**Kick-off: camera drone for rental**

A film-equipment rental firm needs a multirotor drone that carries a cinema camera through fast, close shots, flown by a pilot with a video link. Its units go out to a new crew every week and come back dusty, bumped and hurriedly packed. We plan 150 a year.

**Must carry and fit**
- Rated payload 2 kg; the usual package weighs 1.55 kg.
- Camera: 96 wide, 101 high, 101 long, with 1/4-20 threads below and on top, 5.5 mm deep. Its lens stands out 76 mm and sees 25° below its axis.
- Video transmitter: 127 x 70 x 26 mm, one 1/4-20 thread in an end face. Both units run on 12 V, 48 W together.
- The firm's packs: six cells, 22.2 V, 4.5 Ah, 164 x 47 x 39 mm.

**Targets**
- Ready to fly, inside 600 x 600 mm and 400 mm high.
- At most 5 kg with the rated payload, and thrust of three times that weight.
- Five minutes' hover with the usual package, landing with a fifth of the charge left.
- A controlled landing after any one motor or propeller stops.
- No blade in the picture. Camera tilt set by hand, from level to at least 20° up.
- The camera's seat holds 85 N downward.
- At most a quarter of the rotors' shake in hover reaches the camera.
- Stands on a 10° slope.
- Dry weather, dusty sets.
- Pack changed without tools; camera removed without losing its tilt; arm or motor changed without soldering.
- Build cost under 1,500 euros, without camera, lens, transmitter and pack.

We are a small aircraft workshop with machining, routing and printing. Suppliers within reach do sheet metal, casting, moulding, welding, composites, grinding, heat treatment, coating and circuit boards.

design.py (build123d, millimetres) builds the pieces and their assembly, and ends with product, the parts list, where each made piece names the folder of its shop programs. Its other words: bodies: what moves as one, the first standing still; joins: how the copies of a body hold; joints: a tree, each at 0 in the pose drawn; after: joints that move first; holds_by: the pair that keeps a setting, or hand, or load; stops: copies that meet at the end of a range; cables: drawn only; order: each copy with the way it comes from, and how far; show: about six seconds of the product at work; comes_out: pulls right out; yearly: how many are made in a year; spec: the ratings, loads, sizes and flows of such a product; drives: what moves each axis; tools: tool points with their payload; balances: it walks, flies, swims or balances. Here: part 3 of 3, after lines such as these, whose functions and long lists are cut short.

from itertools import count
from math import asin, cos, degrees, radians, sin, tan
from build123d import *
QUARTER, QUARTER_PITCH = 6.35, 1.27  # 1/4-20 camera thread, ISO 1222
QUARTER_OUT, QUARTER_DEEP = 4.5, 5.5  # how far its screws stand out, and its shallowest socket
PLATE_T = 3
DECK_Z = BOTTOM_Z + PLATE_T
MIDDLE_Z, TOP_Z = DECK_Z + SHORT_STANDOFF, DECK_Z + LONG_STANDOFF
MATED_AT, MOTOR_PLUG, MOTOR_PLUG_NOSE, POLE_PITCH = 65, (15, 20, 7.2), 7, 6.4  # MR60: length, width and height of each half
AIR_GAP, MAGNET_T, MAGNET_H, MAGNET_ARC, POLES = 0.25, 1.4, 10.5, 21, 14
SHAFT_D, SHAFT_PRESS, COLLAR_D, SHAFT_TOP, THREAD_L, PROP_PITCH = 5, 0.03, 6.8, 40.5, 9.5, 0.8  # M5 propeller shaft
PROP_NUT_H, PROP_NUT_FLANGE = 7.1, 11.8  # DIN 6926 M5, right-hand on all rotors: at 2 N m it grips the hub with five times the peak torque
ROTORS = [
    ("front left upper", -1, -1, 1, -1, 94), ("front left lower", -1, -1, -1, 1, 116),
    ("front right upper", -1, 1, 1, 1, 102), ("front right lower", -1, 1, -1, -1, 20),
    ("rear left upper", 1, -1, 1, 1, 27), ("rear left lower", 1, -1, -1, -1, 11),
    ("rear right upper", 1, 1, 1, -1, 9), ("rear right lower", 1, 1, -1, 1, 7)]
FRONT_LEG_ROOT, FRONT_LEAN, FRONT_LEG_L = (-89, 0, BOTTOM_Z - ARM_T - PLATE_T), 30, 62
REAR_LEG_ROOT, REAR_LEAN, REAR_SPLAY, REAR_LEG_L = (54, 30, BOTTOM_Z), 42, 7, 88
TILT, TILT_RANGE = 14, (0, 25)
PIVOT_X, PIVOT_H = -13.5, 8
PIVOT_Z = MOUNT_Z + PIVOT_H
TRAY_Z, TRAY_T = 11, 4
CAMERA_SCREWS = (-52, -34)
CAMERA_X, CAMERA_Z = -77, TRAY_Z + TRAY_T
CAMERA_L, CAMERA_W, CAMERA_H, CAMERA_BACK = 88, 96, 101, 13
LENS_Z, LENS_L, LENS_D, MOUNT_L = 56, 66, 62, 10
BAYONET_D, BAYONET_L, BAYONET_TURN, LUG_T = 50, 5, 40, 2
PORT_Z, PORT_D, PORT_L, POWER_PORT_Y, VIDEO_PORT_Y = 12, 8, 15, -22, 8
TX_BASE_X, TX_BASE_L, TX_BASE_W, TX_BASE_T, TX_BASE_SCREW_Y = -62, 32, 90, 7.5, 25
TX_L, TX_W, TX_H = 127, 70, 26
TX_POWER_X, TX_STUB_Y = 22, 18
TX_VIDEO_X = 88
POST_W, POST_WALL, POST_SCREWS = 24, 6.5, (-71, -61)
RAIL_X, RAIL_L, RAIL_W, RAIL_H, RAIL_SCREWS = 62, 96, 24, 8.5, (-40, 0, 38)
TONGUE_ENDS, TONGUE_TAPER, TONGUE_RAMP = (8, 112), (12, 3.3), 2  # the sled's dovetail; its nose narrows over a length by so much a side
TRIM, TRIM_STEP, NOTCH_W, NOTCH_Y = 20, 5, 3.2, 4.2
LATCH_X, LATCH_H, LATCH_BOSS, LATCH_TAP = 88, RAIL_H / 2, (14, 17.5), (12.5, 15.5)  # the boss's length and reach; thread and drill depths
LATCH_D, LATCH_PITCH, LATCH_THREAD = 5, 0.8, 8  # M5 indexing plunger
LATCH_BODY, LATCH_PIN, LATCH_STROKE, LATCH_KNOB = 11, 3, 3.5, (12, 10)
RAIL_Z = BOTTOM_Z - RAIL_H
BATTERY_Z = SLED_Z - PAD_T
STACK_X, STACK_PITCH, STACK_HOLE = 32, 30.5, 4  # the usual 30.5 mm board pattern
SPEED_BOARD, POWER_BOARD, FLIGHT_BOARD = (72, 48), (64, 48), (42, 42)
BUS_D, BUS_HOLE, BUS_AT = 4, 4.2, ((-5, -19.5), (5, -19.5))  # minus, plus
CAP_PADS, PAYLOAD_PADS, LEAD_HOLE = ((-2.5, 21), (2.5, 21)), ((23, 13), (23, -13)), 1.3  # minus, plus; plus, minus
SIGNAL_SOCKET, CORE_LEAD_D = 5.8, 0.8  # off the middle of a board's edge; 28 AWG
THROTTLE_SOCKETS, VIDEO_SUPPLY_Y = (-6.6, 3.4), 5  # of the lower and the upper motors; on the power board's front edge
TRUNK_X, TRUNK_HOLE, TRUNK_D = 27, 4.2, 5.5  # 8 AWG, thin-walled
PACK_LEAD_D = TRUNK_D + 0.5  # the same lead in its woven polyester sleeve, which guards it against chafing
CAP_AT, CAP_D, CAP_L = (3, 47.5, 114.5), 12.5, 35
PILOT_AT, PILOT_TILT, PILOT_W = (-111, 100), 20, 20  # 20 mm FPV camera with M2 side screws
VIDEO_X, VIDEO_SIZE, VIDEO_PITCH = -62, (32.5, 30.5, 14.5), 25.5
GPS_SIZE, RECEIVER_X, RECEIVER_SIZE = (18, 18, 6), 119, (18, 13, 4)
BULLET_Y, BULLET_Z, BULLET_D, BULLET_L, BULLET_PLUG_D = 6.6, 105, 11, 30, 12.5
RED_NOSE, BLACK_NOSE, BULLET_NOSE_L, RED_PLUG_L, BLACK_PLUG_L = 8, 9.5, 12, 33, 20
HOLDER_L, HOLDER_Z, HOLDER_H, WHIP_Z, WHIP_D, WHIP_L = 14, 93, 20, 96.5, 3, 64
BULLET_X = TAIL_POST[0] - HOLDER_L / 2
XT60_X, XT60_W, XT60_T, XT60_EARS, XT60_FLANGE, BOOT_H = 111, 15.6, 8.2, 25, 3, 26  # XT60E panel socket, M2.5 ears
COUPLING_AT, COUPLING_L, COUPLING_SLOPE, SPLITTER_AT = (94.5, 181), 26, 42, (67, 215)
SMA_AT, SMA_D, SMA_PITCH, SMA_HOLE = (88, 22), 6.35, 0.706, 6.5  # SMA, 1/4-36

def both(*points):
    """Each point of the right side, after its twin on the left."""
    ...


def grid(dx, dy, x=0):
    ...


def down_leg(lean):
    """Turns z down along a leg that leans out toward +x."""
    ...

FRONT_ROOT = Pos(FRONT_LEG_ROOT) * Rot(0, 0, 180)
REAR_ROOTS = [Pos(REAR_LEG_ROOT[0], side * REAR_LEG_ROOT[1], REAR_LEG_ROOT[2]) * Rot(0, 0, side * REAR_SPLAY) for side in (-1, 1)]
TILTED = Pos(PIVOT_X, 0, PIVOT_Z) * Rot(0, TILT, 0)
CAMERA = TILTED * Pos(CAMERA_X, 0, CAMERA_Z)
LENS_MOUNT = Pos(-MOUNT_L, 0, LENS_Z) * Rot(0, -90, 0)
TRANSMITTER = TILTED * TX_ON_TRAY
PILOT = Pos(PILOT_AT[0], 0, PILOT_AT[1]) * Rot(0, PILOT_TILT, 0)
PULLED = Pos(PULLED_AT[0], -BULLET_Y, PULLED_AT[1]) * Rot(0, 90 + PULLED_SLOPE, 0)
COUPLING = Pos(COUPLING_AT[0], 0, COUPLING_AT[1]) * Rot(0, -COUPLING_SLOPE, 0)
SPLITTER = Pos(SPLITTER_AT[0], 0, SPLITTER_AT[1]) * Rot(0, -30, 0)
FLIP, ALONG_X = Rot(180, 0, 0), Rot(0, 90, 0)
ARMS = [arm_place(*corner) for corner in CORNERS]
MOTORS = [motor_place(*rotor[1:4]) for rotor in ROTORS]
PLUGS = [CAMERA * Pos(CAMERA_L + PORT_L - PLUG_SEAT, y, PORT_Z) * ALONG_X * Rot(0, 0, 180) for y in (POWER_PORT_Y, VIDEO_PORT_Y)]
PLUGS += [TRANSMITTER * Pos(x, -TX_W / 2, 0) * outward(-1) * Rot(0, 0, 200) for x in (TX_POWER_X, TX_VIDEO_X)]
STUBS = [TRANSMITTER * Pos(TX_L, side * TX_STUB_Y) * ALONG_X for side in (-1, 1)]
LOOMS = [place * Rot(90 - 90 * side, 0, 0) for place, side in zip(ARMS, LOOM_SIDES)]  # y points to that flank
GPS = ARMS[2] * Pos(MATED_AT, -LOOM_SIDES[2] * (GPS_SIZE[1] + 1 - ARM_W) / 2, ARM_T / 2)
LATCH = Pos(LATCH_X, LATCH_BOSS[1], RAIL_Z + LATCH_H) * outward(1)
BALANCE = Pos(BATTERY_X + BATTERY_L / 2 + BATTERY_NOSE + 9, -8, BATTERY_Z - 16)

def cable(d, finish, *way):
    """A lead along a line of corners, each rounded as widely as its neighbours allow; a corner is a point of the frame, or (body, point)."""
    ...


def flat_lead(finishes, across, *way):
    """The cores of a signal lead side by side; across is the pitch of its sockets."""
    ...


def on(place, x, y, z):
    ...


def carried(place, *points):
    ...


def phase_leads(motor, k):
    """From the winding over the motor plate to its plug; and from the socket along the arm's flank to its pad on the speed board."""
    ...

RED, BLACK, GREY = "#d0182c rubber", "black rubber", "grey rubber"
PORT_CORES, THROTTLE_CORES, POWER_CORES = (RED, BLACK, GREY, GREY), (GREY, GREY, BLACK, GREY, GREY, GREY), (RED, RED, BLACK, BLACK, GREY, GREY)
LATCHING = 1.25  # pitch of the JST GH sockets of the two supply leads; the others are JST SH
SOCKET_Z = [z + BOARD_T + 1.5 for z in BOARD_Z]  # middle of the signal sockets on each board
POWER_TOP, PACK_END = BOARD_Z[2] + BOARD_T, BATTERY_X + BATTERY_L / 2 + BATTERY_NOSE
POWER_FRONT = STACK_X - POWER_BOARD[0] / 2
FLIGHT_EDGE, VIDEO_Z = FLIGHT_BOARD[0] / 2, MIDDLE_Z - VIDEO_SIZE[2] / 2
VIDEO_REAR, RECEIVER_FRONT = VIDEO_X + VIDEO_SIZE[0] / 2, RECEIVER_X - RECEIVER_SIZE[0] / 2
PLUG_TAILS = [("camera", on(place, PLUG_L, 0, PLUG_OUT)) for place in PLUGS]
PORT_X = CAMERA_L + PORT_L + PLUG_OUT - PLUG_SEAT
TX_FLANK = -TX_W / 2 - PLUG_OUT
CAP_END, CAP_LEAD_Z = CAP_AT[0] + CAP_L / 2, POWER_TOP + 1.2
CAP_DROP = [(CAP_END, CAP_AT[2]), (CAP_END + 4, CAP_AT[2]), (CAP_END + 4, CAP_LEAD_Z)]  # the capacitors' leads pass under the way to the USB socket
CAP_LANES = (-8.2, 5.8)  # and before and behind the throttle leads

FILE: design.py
RED_BOW = [(183, 55), (200, 68)]  # the pack's red lead bows out behind it, with slack for the foremost trim
TX_LOOP = [(-18, TX_FLANK, -14.5), (-15, -21, -26)]  # the transmitter's supply lead loops in beside the post, with slack for the level camera

# Rails
#   Battery, 22.2 V (25.2 full): pack (450 A) > red and black 8 mm plugs (300 A; the red one is the main switch) > 8 AWG trunk > power board (shunt, spike absorber,
#     two 1000 uF 50 V capacitors) > two 4 mm bus pins > both speed boards. 36 A in hover, 100 A with all motors at their rated torque, 300 A at their peak.
#     This rail has no fuse and the pack no cut-out, since either would drop the aircraft; the flight board warns of low volts.
#     All that hangs on it bears the 42 V at which the absorber clamps.
#   Flight rail, 22.2 V, 0.1 A: 1 A fuse on the power board > latching power lead > series diode on the flight board, so that USB can't feed the battery rail.
#   Video, 12 V, 1 A: 1.5 A fuse and a step-down converter of its own on the power board > latching two-core lead > video unit with the pilot camera.
#   Payload, 12 V, 4 A: step-down converter and 5 A fuse on the power board > 18 AWG pair > XT60 socket > splitter > cinema camera (3.1 A) and transmitter (0.9 A).
#   5 V, 0.35 A: converter on the flight board > control and satellite receivers. 3.3 V: processor, gyro, barometer.
# Drivers and inputs
#   Lower motors: speed board 1, channels 1 to 4; upper motors: speed board 2. Three 16 AWG leads and a keyed plug on the arm each, 19 A rated and 38 A peak.
#   Each channel has its shunt, and its driver's comparator ends a pulse at 40 A, also when the propeller is blocked.
#   The motors have no brake or encoder: each channel reads the back-EMF. Throttle (TIM3, TIM8) and telemetry (USART3, UART5): a six-core flat lead from each speed board.
#   Battery volts and amperes: six-core power lead from the power board. Video unit (UART4), control receiver (USART1), satellite receiver (USART2): a lead each.
#   Stop: the pilot's disarm switch ends all eight throttle signals; pulling the red plug cuts the supply. Without its radio link it flies home and lands.
CABLES = [
    *[lead for motor in range(8) for k in range(3) for lead in phase_leads(motor, k)],
    cable(PACK_LEAD_D, RED, ("battery", (PACK_END, -1, BATTERY_Z - 6)), *[("battery", (x, -BULLET_Y, z)) for x, z in RED_BOW],
          *[on(PULLED, 0, 0, RED_PLUG_L + beyond) for beyond in (17, 0)]),
    cable(PACK_LEAD_D, BLACK, ("battery", (PACK_END, 8, BATTERY_Z - 18)), ("battery", (198, BULLET_Y, 66)), (198, BULLET_Y, 90), (177, BULLET_Y, BULLET_Z),
          (BULLET_X + BULLET_L + BLACK_PLUG_L, BULLET_Y, BULLET_Z)),
    cable(2, GREY, ("battery", (PACK_END, -8, BALANCE.position.Z)), ("battery", on(BALANCE, -3, 0, 0))),
    *[cable(TRUNK_D, finish, (BULLET_X, y, BULLET_Z), (88, y, BULLET_Z), (72, y, POWER_TOP + TRUNK_D / 2), (STACK_X + TRUNK_X, y, POWER_TOP + TRUNK_D / 2))
      for finish, y in ((RED, -BULLET_Y), (BLACK, BULLET_Y))],
    *[cable(1.2, finish, *[(along, side * (CAP_AT[1] + dy), z) for along, z in CAP_DROP],
            *[(STACK_X + lane, side * out, CAP_LEAD_Z) for out in (38 + dy, 24)], (STACK_X + x, y, CAP_LEAD_Z - 0.6 * (side > 0)))
      for side, pads in ((-1, BUS_AT), (1, CAP_PADS)) for (x, y), finish, dy, lane in zip(pads, (BLACK, RED), (-2.5, 2.5), CAP_LANES)],
    *[cable(1.8, finish, (STACK_X + x, y, POWER_TOP + 0.9), (64, y, POWER_TOP + 0.9), (78, y / 3.5, 117.5), (XT60_X - XT60_T / 2, y / 3.5, 117.5))
      for (x, y), finish in zip(PAYLOAD_PADS, (RED, BLACK))],
    *[cable(3.5, finish, (XT60_X, y, TOP_Z + PLATE_T + XT60_FLANGE + BOOT_H), on(COUPLING, 0, y, -23), on(COUPLING, 0, y, -COUPLING_L / 2)) for finish, y in ((RED, -1.9), (BLACK, 1.9))],
    cable(9, BLACK, on(COUPLING, 0, 0, COUPLING_L / 2), on(COUPLING, 0, 0, 24.5), on(SPLITTER, 0, 0, -10)),
    cable(3, BLACK, PLUG_TAILS[0], *carried(CAMERA, (PORT_X, POWER_PORT_Y, 66)), on(SPLITTER, -18, -2, 0), on(SPLITTER, -6.5, -2, 0)),
    cable(3, GREY, PLUG_TAILS[2], *carried(TRANSMITTER, *TX_LOOP, (88, -40, -23)), on(SPLITTER, 0, -6, 20), on(SPLITTER, 0, 0, 10)),
    cable(3.5, BLACK, PLUG_TAILS[3], *carried(TRANSMITTER, (TX_VIDEO_X - 42, TX_FLANK, -15), (46, -12, -19), (85, VIDEO_PORT_Y, -21)), PLUG_TAILS[1]),
    *[core for k, (x, y) in enumerate(zip(THROTTLE_SOCKETS, (29, 27))) for core in flat_lead(
        THROTTLE_CORES, (1, 0, 0), (STACK_X, SPEED_BOARD[1] / 2, SOCKET_Z[k]), (STACK_X, y, SOCKET_Z[k]), (STACK_X + x, 27, SOCKET_Z[3]),
        (STACK_X + x, FLIGHT_EDGE, SOCKET_Z[3]))],
    *flat_lead(POWER_CORES, (0, LATCHING, 0), *[(x, -SIGNAL_SOCKET, SOCKET_Z[k]) for x, k in ((POWER_FRONT, 2), (POWER_FRONT - 5, 2), (POWER_FRONT - 5, 3), (STACK_X - FLIGHT_EDGE, 3))]),
    *flat_lead(PORT_CORES[:2], (0, -LATCHING, 0), (POWER_FRONT, VIDEO_SUPPLY_Y, SOCKET_Z[2]), (-8, VIDEO_SUPPLY_Y, SOCKET_Z[2]), (-30, VIDEO_SUPPLY_Y, VIDEO_Z),
               (VIDEO_REAR, VIDEO_SUPPLY_Y, VIDEO_Z)),
    *flat_lead(PORT_CORES[1:], (0, -1, 0), (STACK_X - FLIGHT_EDGE, SIGNAL_SOCKET, SOCKET_Z[3]), (1, SIGNAL_SOCKET, SOCKET_Z[3]), (-10, 1.5, 109), (-30, 1.5, VIDEO_Z),
               (VIDEO_REAR, 1.5, VIDEO_Z)),
    *flat_lead(PORT_CORES, (0, 1, 0), (STACK_X + FLIGHT_EDGE, SIGNAL_SOCKET, SOCKET_Z[3]), (62, SIGNAL_SOCKET, SOCKET_Z[3]), (72, 0, 114), (78, 0, 89),
               (RECEIVER_FRONT, -3, DECK_Z + 3)),
    cable(2, BLACK, (STACK_X + FLIGHT_EDGE, -SIGNAL_SOCKET, SOCKET_Z[3]), (61, -SIGNAL_SOCKET, SOCKET_Z[3]), (58, -46, 119),
          *[on(ARMS[2], s, y, z) for s, y, z in ((110, 11, -4), (104, 10, 9), (90, 0, 8.5))], on(GPS, GPS_SIZE[0] / 2, 0, 3.5)),
    cable(2, BLACK, on(PILOT, 7, 0, 0), on(PILOT, 18, 0, 0), (-86, 0, VIDEO_Z - 1), (VIDEO_X - VIDEO_SIZE[0] / 2, 0, VIDEO_Z - 1)),
    cable(1.1, BLACK, (RECEIVER_FRONT, 3, DECK_Z + 3), (88, 3, 89), (88, 0, WHIP_Z), (BULLET_X, 0, WHIP_Z)),
    *[cable(1.2, BLACK, (VIDEO_REAR, side * 12, VIDEO_Z), (-30, side * 12, VIDEO_Z), (-8, side * 13, 110), (-4, side * 11, 120.5), (12, side * 10, 120.5), (72, side * 10, 120.5),
            (78, side * 18, 114), (SMA_AT[0], side * SMA_AT[1], 111), (SMA_AT[0], side * SMA_AT[1], TOP_Z - 6)) for side in (-1, 1)],
]


# ================================================================ Product
def copies(piece, *numbers):
    return [f"{piece}-{n}" for n in numbers]


def batch(piece, size, k=0):
    """The k-th run of so many copies of a piece."""
    return copies(piece, *range(k * size + 1, (k + 1) * size + 1))


def put(names, way, travel=30):
    return {"put": [names] if isinstance(names, str) else names, "from": [round(v, 4) for v in way], "travel": travel}


def group(name, first, *steps):
    return {"group": name, "steps": [{"put": [first] if isinstance(first, str) else first}, *steps]}


def way_of(place, sign=1):
    return on(place, 0, 0, sign) - place.position


def made(folder, material, finish):
    return {"folder": folder, "material": material, "finish": finish}


def unit(name, finish, grams, material, *threads):
    return {"bought": name, "finish": finish, "grams": grams, "material": material, **({"threads": list(threads)} if threads else {})}


def thread(d, pitch, start, end, male=False):
    return {"male": male, "d": d, "pitch": pitch, "from": list(start), "to": list(end)}


def camera_screw(form, head, grip):
    length = grip + QUARTER_OUT
    return unit(f"1/4-20 UNC x {length:g} mm {form}", "stainless steel", 3, "stainless steel 304", thread(QUARTER, QUARTER_PITCH, (0, 0, -head), (0, 0, -length), True))


UP, DOWN, AFT = (0, 0, 1), (0, 0, -1), (1, 0, 0)
SIDES = ((0, -1, 0), (0, 1, 0))
TRAY_UP, TRAY_DOWN = way_of(TILTED), way_of(TILTED, -1)
LAMINATE, CARBON = "phenolic laminate", "#1b1c1f plastic"
ALLOY, MOTOR_ALLOY, ANODISED, PALE = "aluminium 6061-T6", "aluminium 7075-T6", "black anodised", "grey anodised"
PRINTED, CASE = "#15161a plastic", "#14171d paint"
STATOR_UNIT, CAMERA_UNIT, LENS_UNIT = "wound stator 3110, 12 slots, 900 rpm/V, 25 V 40 A", "box cinema camera 6K, 12 V 37 W", "cine lens 15 mm, RF mount"
STUB_UNIT, LATCH_UNIT = "stub antenna 5.8 GHz, SMA", "sprung indexing plunger M5, pin 3, stroke 3.5, 7 across flats"
BEARINGS = [[f"Bearing outer ring-{n}", f"Bearing inner ring-{n}"] for n in range(1, 17)]
hands = {1: count(1), -1: count(1)}
PROPELLERS = [f"{'CCW' if rotor[4] > 0 else 'CW'} propeller-{next(hands[rotor[4]])}" for rotor in ROTORS]
MOTOR_PLATES = [f"{'Lower' if k % 2 else 'Upper'} motor plate-{k // 2 + 1}" for k in range(8)]
DECK_NUTS = batch("Arm nut", 4) + batch("Rail nut", 3) + batch("Stack nut", 4) + copies("Socket nut", 3, 4)
BOARDS = ["Speed board-1", "Speed board-2", "Power board-1", "Flight board-1"]
LEGS = [("Front socket-1", "Front leg-1", "Front foot-1", FRONT_ROOT * down_leg(FRONT_LEAN))]
LEGS += [(f"Rear socket-{n}", f"Rear leg-{n}", f"Rear foot-{n}", root * down_leg(REAR_LEAN)) for n, root in enumerate(REAR_ROOTS, 1)]


def rotor_copies(k):
    return [*[f"{piece}-{k + 1}" for piece in ("Shaft", "Bell", "Flux ring", "Shaft O-ring", "Shaft washer", "Shaft screw", "Propeller nut")],
            PROPELLERS[k], *batch("Magnet", POLES, k), *batch("Bearing inner ring", 2, k)]


def motor_joins(k):
    n = k + 1
    return [[f"Stator-{n}", f"Motor base-{n}", "glue"], [f"Bell-{n}", f"Shaft-{n}", "press"], [f"Flux ring-{n}", f"Bell-{n}", "glue"],
            *[[magnet, f"Flux ring-{n}", "glue"] for magnet in batch("Magnet", POLES, k)],
            *[[race, f"Motor base-{n}", "press"] for race in batch("Bearing outer ring", 2, k)],  # a light fit, with retaining compound
            *[[race, f"Shaft-{n}", "press"] for race in batch("Bearing inner ring", 2, k)]]  # a push fit, held between collar and O-ring


def motor_steps(k):
    n, out, back = k + 1, way_of(MOTORS[k]), way_of(MOTORS[k], -1)
    nuts = [put(batch("Tip nut", 4, k // 2), out)] if k % 2 else []
    return [group(f"rotor {n}", f"Bell-{n}", put(f"Shaft-{n}", back), put(f"Flux ring-{n}", back), put(batch("Magnet", POLES, k), back)),
            group(f"motor {n}", f"Motor base-{n}", put(BEARINGS[2 * k + 1], out), put([f"Stator-{n}", f"Winding-{n}"], out),
                  put(f"@rotor {n}", out),  # a tube through the empty foot backs the bearing's inner ring
                  put(BEARINGS[2 * k], back),  # a sleeve pushes both rings; the base is held by its four threads, the shaft at its tip
                  put(f"Shaft O-ring-{n}", back), put(f"Shaft washer-{n}", back), put(f"Shaft screw-{n}", back)),
            group(f"motor on plate {n}", MOTOR_PLATES[k], *nuts, put(f"@motor {n}", out), put(batch("Motor screw", 4, k), back))]


def inboard(k):
    return on(ARMS[k], 1, 0, 0) - ARMS[k].position


def rear_flank(k):
    return on(LOOMS[k], 0, 1, 0) - LOOMS[k].position


def arm_steps(k):
    clip = [put(f"Lead clip-{k + 1}", inboard(k), 70)] if k < 2 else []
    return group(f"arm {k + 1}", f"Arm-{k + 1}", put(f"@motor on plate {2 * k + 1}", UP), put(f"@motor on plate {2 * k + 2}", DOWN),
                 put(batch("Tip screw", 4, k), UP), *[put(name, rear_flank(k)) for name in batch("Motor plug", 2, k)],
                 {"put": [f"Plug tie-{k + 1}"], "in_place": "tied"}, *clip)


def pair(piece, first=1, travel=30):
    """The left and the right copy, each from its own side."""
    return [put(f"{piece}-{first + k}", side, travel) for k, side in enumerate(SIDES)]


ORDER = [
    *[step for k in range(8) for step in motor_steps(k)],
    *[arm_steps(k) for k in range(4)],
    *[group(f"board {k + 1}", name, put(batch("Grommet", 4, k), UP)) for k, name in enumerate(BOARDS)],
    # The three power boards are one unit, soldered on the bench. Each gets its leads, with their sockets, while it lies alone;
    # then the speed boards go onto the bus pins one after the other, so that each joint is made on an open face
    group("power stack", "@board 3", put(batch("Bus pin", 2), DOWN), put("@board 2", DOWN), put("@board 1", DOWN)),
    group("rail", "Battery rail-1", put(["Latch body-1", "Latch pin-1"], SIDES[1])),
    group("nose", "Pilot camera-1", *pair("Nose plate"), *pair("Pilot camera screw")),
    group("tail", "Plug holder-1", put("Whip antenna-1", AFT)),
    group("front clamp", "Front clamp plate-1", put(copies("Socket nut", 1, 2), UP), put("Front socket-1", DOWN), put(copies("Socket screw", 1, 2), DOWN)),
    group("mount", "Isolated plate-1", put(["Hinge block-1", "Cross bar-1"], UP), put(batch("Block screw", 4), DOWN)),
    group("middle deck", "Middle plate-1", put("Video unit-1", DOWN), put(batch("Video unit screw", 4), UP),
          put(batch("Capacitor cradle", 2), DOWN), put(batch("Cradle screw", 4), UP), put(batch("Cradle nut", 4), DOWN),
          put(batch("Damper", 6), UP), put("@mount", UP), put(batch("Damper washer", 6), UP), put(batch("Damper screw", 6), UP),
          put(batch("Damper washer", 6, 1), DOWN), put(batch("Damper nut", 6), DOWN)),
    group("top deck", "Top plate-1", put(batch("Arm nut", 4, 1), DOWN), put("Payload socket-1", UP), put(batch("Payload socket screw", 2), DOWN),
          put(batch("Antenna jack", 2), DOWN), put(batch("Jack nut", 2), UP), put(["@arm 3"], UP, 120), put(["@arm 4"], UP, 120),
          put("Rear clamp plate-1", UP), put(batch("Arm washer", 4, 1), UP), put(batch("Arm screw", 4, 1), UP), put("Satellite receiver-1", UP)),
    group("stop", "Camera stop-1", put(batch("Stop insert", 2), TRAY_DOWN)),
    group("bracket", "Transmitter base-1", put("Transmitter post-1", TRAY_UP), put(batch("Post screw", 2), TRAY_DOWN)),
    group("camera", ["Cinema camera-1", "Camera screen-1"], put("@bracket", TRAY_UP), put(batch("Base screw", 2), TRAY_UP),
          put("Transmitter-1", way_of(TRANSMITTER * ALONG_X)), put("Transmitter screw-1", way_of(TRANSMITTER * ALONG_X, -1), 45),
          *[put([f"Stub antenna-{n}", f"Stub plug-{n}"], way_of(place)) for n, place in enumerate(STUBS, 1)],
          {**put(["Lens-1", "Lens glass-1"], way_of(CAMERA * LENS_MOUNT)),
           "turn": {"at": list((CAMERA * LENS_MOUNT).position), "axis": list(way_of(CAMERA * LENS_MOUNT)), "angle": BAYONET_TURN + 1}},
          *[put(f"Angle plug-{n}", way_of(place)) for n, place in enumerate(PLUGS, 1)]),
    group("tray", "Camera tray-1", put(copies("Cross bar", 2, 3), TRAY_DOWN), put(batch("Tray screw", 4), TRAY_UP), put("@stop", TRAY_UP),
          put(batch("Stop screw", 2), TRAY_DOWN), put("@camera", TRAY_UP), put(batch("Camera screw", 2), TRAY_DOWN)),
    group("pack", "Battery-1", put("Battery pad-1", UP), put("Battery sled-1", UP), {"put": batch("Battery band", 2), "in_place": "wound"}, put("Balance plug-1", AFT)),

    {"put": ["Bottom plate-1"]},
    put(DECK_NUTS, UP), put("Window edging-1", UP),
    put("@rail", DOWN), put(batch("Rail screw", 3), DOWN),
    put(batch("Stack screw", 4), DOWN, 45),
    put(batch("Short standoff", 6) + batch("Long standoff", 4), UP), put(batch("Bottom screw", 8), DOWN),
    put(batch("Rear socket", 2), DOWN), put(copies("Socket screw", 3, 4) + batch("Socket post screw", 2), DOWN),
    put("@arm 1", DOWN, 120), put("@arm 2", DOWN, 120), put("@front clamp", DOWN), put(batch("Arm washer", 4), DOWN), put(batch("Arm screw", 4), DOWN),
    put("@power stack", UP, 45), put("@board 4", UP), put(batch("Stack locknut", 4), UP),
    put("Control receiver-1", UP), put("@tail", UP, 45), put(["Red socket-1", "Black socket-1"], UP), put("Plug cap-1", UP), put("@nose", UP, 40),
    put("@middle deck", UP, 40), put(batch("Middle screw", 4), UP), *pair("Capacitor"), put(batch("Spacer", 2), UP),
    put("@top deck", UP, 80), put(batch("Top screw", 4) + batch("Spacer screw", 2), UP),
    *[{"put": [f"Motor socket-{k + 1}"], "path": [list(inboard(k // 2) * (MOTOR_PLUG_NOSE + 1)), list(rear_flank(k // 2) * 25)]} for k in range(8)],
    {"put": batch("Plug tie", 4, 1) + batch("Cable tie", 2), "in_place": "tied"},
    *[put(piece, way_of(place)) for _, *pieces, place in LEGS for piece in pieces],
    *pair("Tilt cheek"), *pair("Tilt bush"), *pair("Tilt bush", 3), *pair("Tilt screw"), *pair("Tilt screw", 3),
    put(batch("Stalk antenna", 2), UP, 10), put("@tray", TRAY_UP, 120), *pair("Cheek screw"), *pair("Cheek screw", 3),
    put("Payload plug-1", UP, 12), put("Payload coupling-1", AFT, 60), put("Lead splitter-1", SIDES[0], 80),
    {**put("@pack", AFT, 130), "aside": {"Latch pin-1": [0, LATCH_STROKE, 0]}}, put("Black plug-1", AFT), put("Red plug-1", AFT),
    *[put(name, way_of(place), 20) for name, place in zip(PROPELLERS, MOTORS)],
    *[put(f"Propeller nut-{n}", way_of(place), 12) for n, place in enumerate(MOTORS, 1)],
]


def spin(angle):
    return {rotor[0]: angle * rotor[4] for rotor in ROTORS}


product = {
    "name": "Coaxial X8 cinema FPV drone",
    "yearly": 150,
    "pieces": {
        **{name: made(name.lower().replace(" ", "_"), material, finish) for material, finish, names in (
            (LAMINATE, CARBON, ("Bottom plate", "Middle plate", "Top plate", "Front clamp plate", "Rear clamp plate", "Arm", "Upper motor plate",
                                "Lower motor plate", "Nose plate", "Isolated plate", "Tilt cheek", "Camera tray")),
            ("FR4", CARBON, ("Front leg", "Rear leg")),  # glass-fibre tube, cut to length
            (ALLOY, PALE, ("Short standoff", "Long standoff", "Spacer", "Tilt bush")),
            (ALLOY, ANODISED, ("Hinge block", "Cross bar", "Transmitter base", "Transmitter post", "Battery rail", "Battery sled")),
            (MOTOR_ALLOY, ANODISED, ("Motor base", "Bell")),
            ("mild steel S235", "#1c2140 paint", ("Flux ring",)),
            ("stainless steel 420", "stainless steel", ("Shaft",)),
            ("copper", "tin", ("Bus pin",)),
            ("PA6-GF30", "#24242a plastic", ("CCW propeller", "CW propeller")),
            ("PA12", PRINTED, ("Front socket", "Rear socket", "Front foot", "Rear foot", "Lead clip", "Camera stop", "Capacitor cradle", "Plug holder", "Plug cap")),
            ("FR4", "black plastic", ("Speed board", "Power board")),
            ("FR4", "blue plastic", ("Flight board",))) for name in names},
        **{name: {"bought": size, "finish": "blackened steel"} for size, names in (
            ("ISO7380 M3x6", ("Shaft screw",)),
            ("ISO7380 M3x8", ("Bottom screw", "Middle screw", "Top screw", "Cheek screw", "Stop screw")),
            ("ISO7380 M3x10", ("Block screw", "Tilt screw", "Cradle screw")),
            ("ISO7380 M3x12", ("Socket screw",)), ("ISO7380 M3x16", ("Socket post screw",)), ("ISO7380 M3x20", ("Spacer screw",)), ("ISO7380 M3x25", ("Damper screw",)),
            ("ISO7380 M4x20", ("Arm screw",)),
            ("ISO4762 M2x5", ("Pilot camera screw",)), ("ISO4762 M2x6", ("Video unit screw",)), ("ISO4762 M2.5x6", ("Payload socket screw",)),
            ("ISO4762 M3x8", ("Motor screw",)), ("ISO4762 M3x18", ("Tip screw",)),
            ("ISO10642 M3x8", ("Rail screw",)), ("ISO10642 M3x10", ("Tray screw",)), ("ISO10642 M4x16", ("Post screw",)),
            ("ISO10511 M3", ("Damper nut", "Stack locknut", "Cradle nut"))) for name in names},
        **{name: {"bought": size} for size, names in (
            ("CLINCH M3", ("Tip nut", "Socket nut", "Rail nut", "Stack nut")), ("CLINCH M4", ("Arm nut",)), ("INSERT M3x4", ("Stop insert",)),
            ("ISO7089 M3", ("Shaft washer",)), ("ISO7089 M4", ("Arm washer",)), ("ORING 5x1", ("Shaft O-ring",)),
            ("BEARING 685", ("Bearing outer ring", "Bearing inner ring"))) for name in names},
        "Propeller nut": unit("DIN 6926 M5 flange nut with nylon insert", "blackened steel", 2, "bolt steel 23MnB4", thread(SHAFT_D, PROP_PITCH, (0, 0, 0), (0, 0, PROP_NUT_H))),
        "Damper": unit("solid silicone damping ball 14 mm, 40 Shore A, for 3 mm plates", "black rubber", 1.5, "silicone"),
        "Damper washer": unit("ISO 7093 M3 large washer", "stainless steel", 0.35, "stainless steel 304"),
        "Stator": unit(STATOR_UNIT, "#3c5a48 paint", 27, "electrical steel M270-35A"),
        "Winding": unit(STATOR_UNIT, "copper", 12, "copper"),
        "Magnet": unit("arc magnet N52H 10.5 x 6 x 1.4", "nickel", 0.65, "neodymium"),
        "Cinema camera": unit(CAMERA_UNIT, CASE, 940, ALLOY,
                              *[thread(QUARTER, QUARTER_PITCH, (x - CAMERA_X, 0, 0), (x - CAMERA_X, 0, QUARTER_DEEP)) for x in CAMERA_SCREWS],
                              *[thread(QUARTER, QUARTER_PITCH, (x, y, CAMERA_H), (x, y, CAMERA_H - QUARTER_DEEP)) for x, y in both((TX_BASE_X - CAMERA_X, TX_BASE_SCREW_Y))]),
        "Camera screen": unit(CAMERA_UNIT, "#c9ced6 plastic", 10, "glass"),
        "Lens": unit(LENS_UNIT, "#0f141e paint", 200, ALLOY),
        "Lens glass": unit(LENS_UNIT, "clear", 20, "glass"),
        "Transmitter": unit("wireless video transmitter, SDI, 12 V 11 W", "#3a3a42 paint", 300, ALLOY, thread(QUARTER, QUARTER_PITCH, (0, 0, 0), (QUARTER_DEEP, 0, 0)),
                            *[thread(SMA_D, SMA_PITCH, (x, y, 0), (x + 5, y, 0), True) for x, y in both((TX_L, TX_STUB_Y))]),
        "Stub antenna": unit(STUB_UNIT, PRINTED, 6, "ABS"),
        "Stub plug": unit(STUB_UNIT, "gold", 3, "brass C360", thread(SMA_D, SMA_PITCH, (0, 0, 0), (0, 0, 5))),
        "Angle plug": unit("right-angle plug, BNC or two-pin DC", "#20242c plastic", 8, "brass C360"),
        "Stack screw": unit("button head screw M3 x 40, fully threaded", "blackened steel", 2, "bolt steel 23MnB4", thread(3, 0.5, (0, 0, 0), (0, 0, -40), True)),
        "Camera screw": camera_screw("camera screw, countersunk 90 degrees", 2.6, TRAY_T),
        "Base screw": camera_screw("camera screw, countersunk 90 degrees", 2.6, TX_BASE_T),
        "Transmitter screw": camera_screw("socket cap screw", 0, POST_WALL),
        "Latch body": unit(LATCH_UNIT, "blackened steel", 4, "steel C45", thread(LATCH_D, LATCH_PITCH, (0, 0, 0), (0, 0, -LATCH_THREAD), True)),
        "Latch pin": unit(LATCH_UNIT, "blackened steel", 3, "steel C45"),
        "Battery": unit("lithium polymer battery 6S 22.2 V 4500 mAh 100C with balance lead", "#a98d9c plastic", 660, "PVC"),
        "Battery pad": unit("double-sided acrylic foam tape 1 mm", "grey rubber", 2.5, "foam"),
        "Battery band": unit("glass-filament strapping tape 12 mm, three turns", "clear", 0.8, "PET"),
        "Balance plug": unit("JST XH plug, 7 poles", "white plastic", 1, "PA6"),
        "Red socket": unit("8 mm bullet connector 300 A, male, red", "#c8201e plastic", 12, "PA6"),
        "Black socket": unit("8 mm bullet connector 300 A, female for a sleeved pin, black", PRINTED, 12, "PA6"),
        "Red plug": unit("8 mm anti-spark bullet plug 300 A, female, red", "#d8122e plastic", 12, "PA6"),
        "Black plug": unit("8 mm bullet plug 300 A, male with a sleeved pin, black", PRINTED, 12, "PA6"),
        "Motor plug": unit("MR60 three-pole plug 30 A, 60 A peak, male", PRINTED, 3.5, "PA6"),
        "Motor socket": unit("MR60 three-pole socket 30 A, 60 A peak, female", PRINTED, 3.5, "PA6"),
        "Payload socket": unit("XT60E panel socket 30 A", "#e08a2a plastic", 5, "PA6", *[thread(2.5, 0.45, (0, y, 0), (0, y, XT60_FLANGE)) for _, y in both((0, XT60_EARS / 2))]),
        "Payload plug": unit("XT60 plug 30 A with shrink boot", "#a8382c plastic", 6, "PA6"),
        "Payload coupling": unit("XT60 in-line connector pair 30 A", "#c08a58 plastic", 8, "PA6"),
        "Lead splitter": unit("moulded Y junction of the 12 V lead", PRINTED, 6, "PVC"),
        "Capacitor": unit("electrolytic capacitor 1000 uF 50 V, low ESR", "aluminium", 7, "aluminium 1050-H14"),
        "Grommet": unit("silicone board grommet M3", "blue rubber", 0.2, "silicone"),
        "Window edging": unit("edge channel for 3 mm sheet, cut to length", "black rubber", 1, "rubber"),
        "Cable tie": unit("cable tie 3.5 mm", PRINTED, 0.4, "PA6"),
        "Plug tie": unit("cable tie 3.5 mm", PRINTED, 0.5, "PA6"),
        "Pilot camera": unit("FPV camera 20 mm", PRINTED, 9, "ABS", *[thread(2, 0.4, (0, side * PILOT_W / 2, 0), (0, side * (PILOT_W / 2 - 4), 0)) for side in (-1, 1)]),
        "Video unit": unit("digital FPV video unit 7 to 26 V 12 W", "#55585e paint", 28, ALLOY, *[thread(2, 0.4, (x, y, 0), (x, y, -4.5)) for x, y in grid(VIDEO_PITCH, VIDEO_PITCH)]),
        "Antenna jack": unit("SMA bulkhead jack", "gold", 3, "brass C360", thread(SMA_D, SMA_PITCH, (0, 0, 0), (0, 0, 10), True)),
        "Jack nut": unit("SMA nut 1/4-36", "gold", 0.35, "brass C360", thread(SMA_D, SMA_PITCH, (0, 0, 0), (0, 0, 1.8))),
        "Stalk antenna": unit("flexible coaxial stalk antenna 5.8 GHz, 200 mm, SMA", "#12151c rubber", 12, "rubber", thread(SMA_D, SMA_PITCH, (0, 0, 0), (0, 0, 5.5))),
        "Satellite receiver": unit("GNSS receiver module 5 V", "#2a2c30 plastic", 7, "ABS"),
        "Control receiver": unit("radio control receiver 2.4 GHz 5 V", PRINTED, 2, "ABS"),
        "Whip antenna": unit("sleeve dipole antenna 2.4 GHz", PRINTED, 2, "ABS"),
    },
    "bodies": {
        "frame": ["Bottom plate-1"],
        **{f"{rotor[0]} rotor": rotor_copies(k) for k, rotor in enumerate(ROTORS)},
        "camera": [*copies("Cross bar", 2, 3), *[name for piece, number in (
            ("Camera tray", 1), ("Tilt cheek", 2), ("Cheek screw", 4), ("Tray screw", 4), ("Camera stop", 1), ("Stop insert", 2), ("Stop screw", 2),
            ("Cinema camera", 1), ("Camera screen", 1), ("Lens", 1), ("Lens glass", 1), ("Camera screw", 2), ("Transmitter base", 1), ("Base screw", 2),
            ("Transmitter post", 1), ("Post screw", 2), ("Transmitter", 1), ("Transmitter screw", 1), ("Stub antenna", 2), ("Stub plug", 2), ("Angle plug", 4)) for name in batch(piece, number)]],
        "battery": ["Battery sled-1", "Battery pad-1", "Battery-1", *batch("Battery band", 2), "Balance plug-1"],
        "latch": ["Latch pin-1"],
    },
    # Every screw without a locknut goes in with threadlocker, but the tilt and cheek screws, which have a nylon patch; no join names these
    # The red plug, the balance plug, the payload coupling and the lead splitter hang on their leads
    "joins": [
        *[join for k in range(8) for join in motor_joins(k)],
        *[[name, f"Lower motor plate-{k + 1}", "press"] for k in range(4) for name in batch("Tip nut", 4, k)],
        *[[name, "Bottom plate-1", "press"] for name in DECK_NUTS],
        *[[name, "Top plate-1", "press"] for name in batch("Arm nut", 4, 1)],
        *[[name, "Front clamp plate-1", "press"] for name in batch("Socket nut", 2)],
        *[[name, "Camera stop-1", "press"] for name in batch("Stop insert", 2)],  # melted in
        *[[name, plate, "snap"] for name in batch("Damper", 6) for plate in ("Middle plate-1", "Isolated plate-1")],
        *[[name, plate, "snap"] for k, plate in enumerate(BOARDS) for name in batch("Grommet", 4, k)],
        ["Window edging-1", "Bottom plate-1", "snap"],
        *[[pin, plate, "solder"] for pin in batch("Bus pin", 2) for plate in BOARDS[:3]],
        *[[tube, end, "glue"] for socket, tube, shoe, _ in LEGS for end in (socket, shoe)],
        *[[f"Lead clip-{n}", f"Arm-{n}", "glue"] for n in (1, 2)],
        *[[f"Cable tie-{n}", f"Arm-{n + 2}", "tie"] for n in (1, 2)],
        *[[f"Plug tie-{4 * row + k + 1}", name, "tie"] for row, half in enumerate(("Motor plug", "Motor socket")) for k in range(4) for name in (f"Arm-{k + 1}", *batch(half, 2, k))],
        *[[f"Capacitor-{n}", f"Capacitor cradle-{n}", "glue"] for n in (1, 2)],
        ["Whip antenna-1", "Plug holder-1", "glue"],
        *[[f"Angle plug-{n}", "Cinema camera-1" if n < 3 else "Transmitter-1", "press"] for n in range(1, 5)],
        *[[f"Motor plug-{n}", f"Motor socket-{n}", "press"] for n in range(1, 9)],
        ["Black plug-1", "Black socket-1", "press"], ["Payload plug-1", "Payload socket-1", "press"], ["Lens-1", "Cinema camera-1", "snap"],
        *[[band, name, "tie"] for band in batch("Battery band", 2) for name in ("Battery-1", "Battery sled-1")],
        *[["Battery pad-1", name, "glue"] for name in ("Battery-1", "Battery sled-1")],
        ["Satellite receiver-1", "Arm-3", "glue"], ["Control receiver-1", "Bottom plate-1", "glue"],
    ],

    "joints": [
        *[{"name": rotor[0], "type": "hinge", "on": "frame", "moves": f"{rotor[0]} rotor", "at": list(place.position), "axis": UP} for rotor, place in zip(ROTORS, MOTORS)],
        {"name": "camera tilt", "type": "hinge", "on": "frame", "moves": "camera", "at": [PIVOT_X, 0, PIVOT_Z], "axis": [0, 1, 0],
         "range": [limit - TILT for limit in TILT_RANGE], "holds_by": ["Tilt bush-3", "Tilt cheek-1"]},
        {"name": "battery latch", "type": "slide", "on": "frame", "moves": "latch", "at": list(LATCH.position), "axis": SIDES[1],
         "range": [0, LATCH_STROKE], "holds_by": ["Latch body-1", "Latch pin-1"]},
        # The latch holds the pack at nine places, 20 either way; with its plugs out and the knob pulled, the pack slides on aft and off
        {"name": "battery trim", "type": "slide", "on": "frame", "moves": "battery", "at": [LATCH_X, 0, RAIL_Z + LATCH_H], "axis": AFT,
         "range": [-TRIM, RAIL_X + RAIL_L / 2 - TONGUE_ENDS[0]], "comes_out": True, "after": {"battery latch": LATCH_STROKE}, "holds_by": ["Latch pin-1", "Battery sled-1"]},
    ],
    "stops": [*[{"joint": "camera tilt", "at": limit - TILT, "between": ["Tilt cheek-1", "Tilt bush-3"]} for limit in TILT_RANGE],
              *[{"joint": "battery latch", "at": limit, "between": ["Latch pin-1", "Latch body-1"]} for limit in (0, LATCH_STROKE)],
              {"joint": "battery trim", "at": -TRIM, "between": ["Battery sled-1", "Battery rail-1"]}],
    "drives": [{"joint": rotor[0], "by": [f"Stator-{n}", f"Flux ring-{n}"], "rated": 0.2, "peak": 0.4, "speed": 108000} for n, rotor in enumerate(ROTORS, 1)],
    # The rated payload includes the camera, lens and transmitter as fitted, 1.55 kg
    "tools": [{"on": "Camera tray-1", "at": list(on(CAMERA, CAMERA_L / 2, 0, LENS_Z)), "payload_kg": 2}],
    "balances": True,
    "cables": CABLES,
    "order": ORDER,
    "show": [{"move": {"battery latch": LATCH_STROKE}, "seconds": 0.2},
             {"move": {"battery trim": -TRIM, "camera tilt": -TILT}, "seconds": 0.8},
             {"move": {"battery trim": TRIM_STEP, "camera tilt": TILT_RANGE[1] - TILT}, "seconds": 1},
             {"move": {"battery trim": 0, "camera tilt": 0}, "seconds": 0.5},
             {"move": {"battery latch": 0}, "seconds": 0.2},
             {"move": spin(400), "seconds": 1, "steady": True},
             {"move": spin(2600), "seconds": 2.4, "steady": True}],
    "spec": {"grams": 4050, "volts": 22.2, "size": [None, None, 329],
             # A pair of rotors, and the rated payload, at full thrust
             "loads": [{"on": "Arm-1", "newtons": 44, "way": UP, "at": list(ARMS[0].position)},
                       {"on": "Camera tray-1", "newtons": 85, "way": DOWN, "at": list(on(CAMERA, CAMERA_L / 2, 0, 0))}]},
}
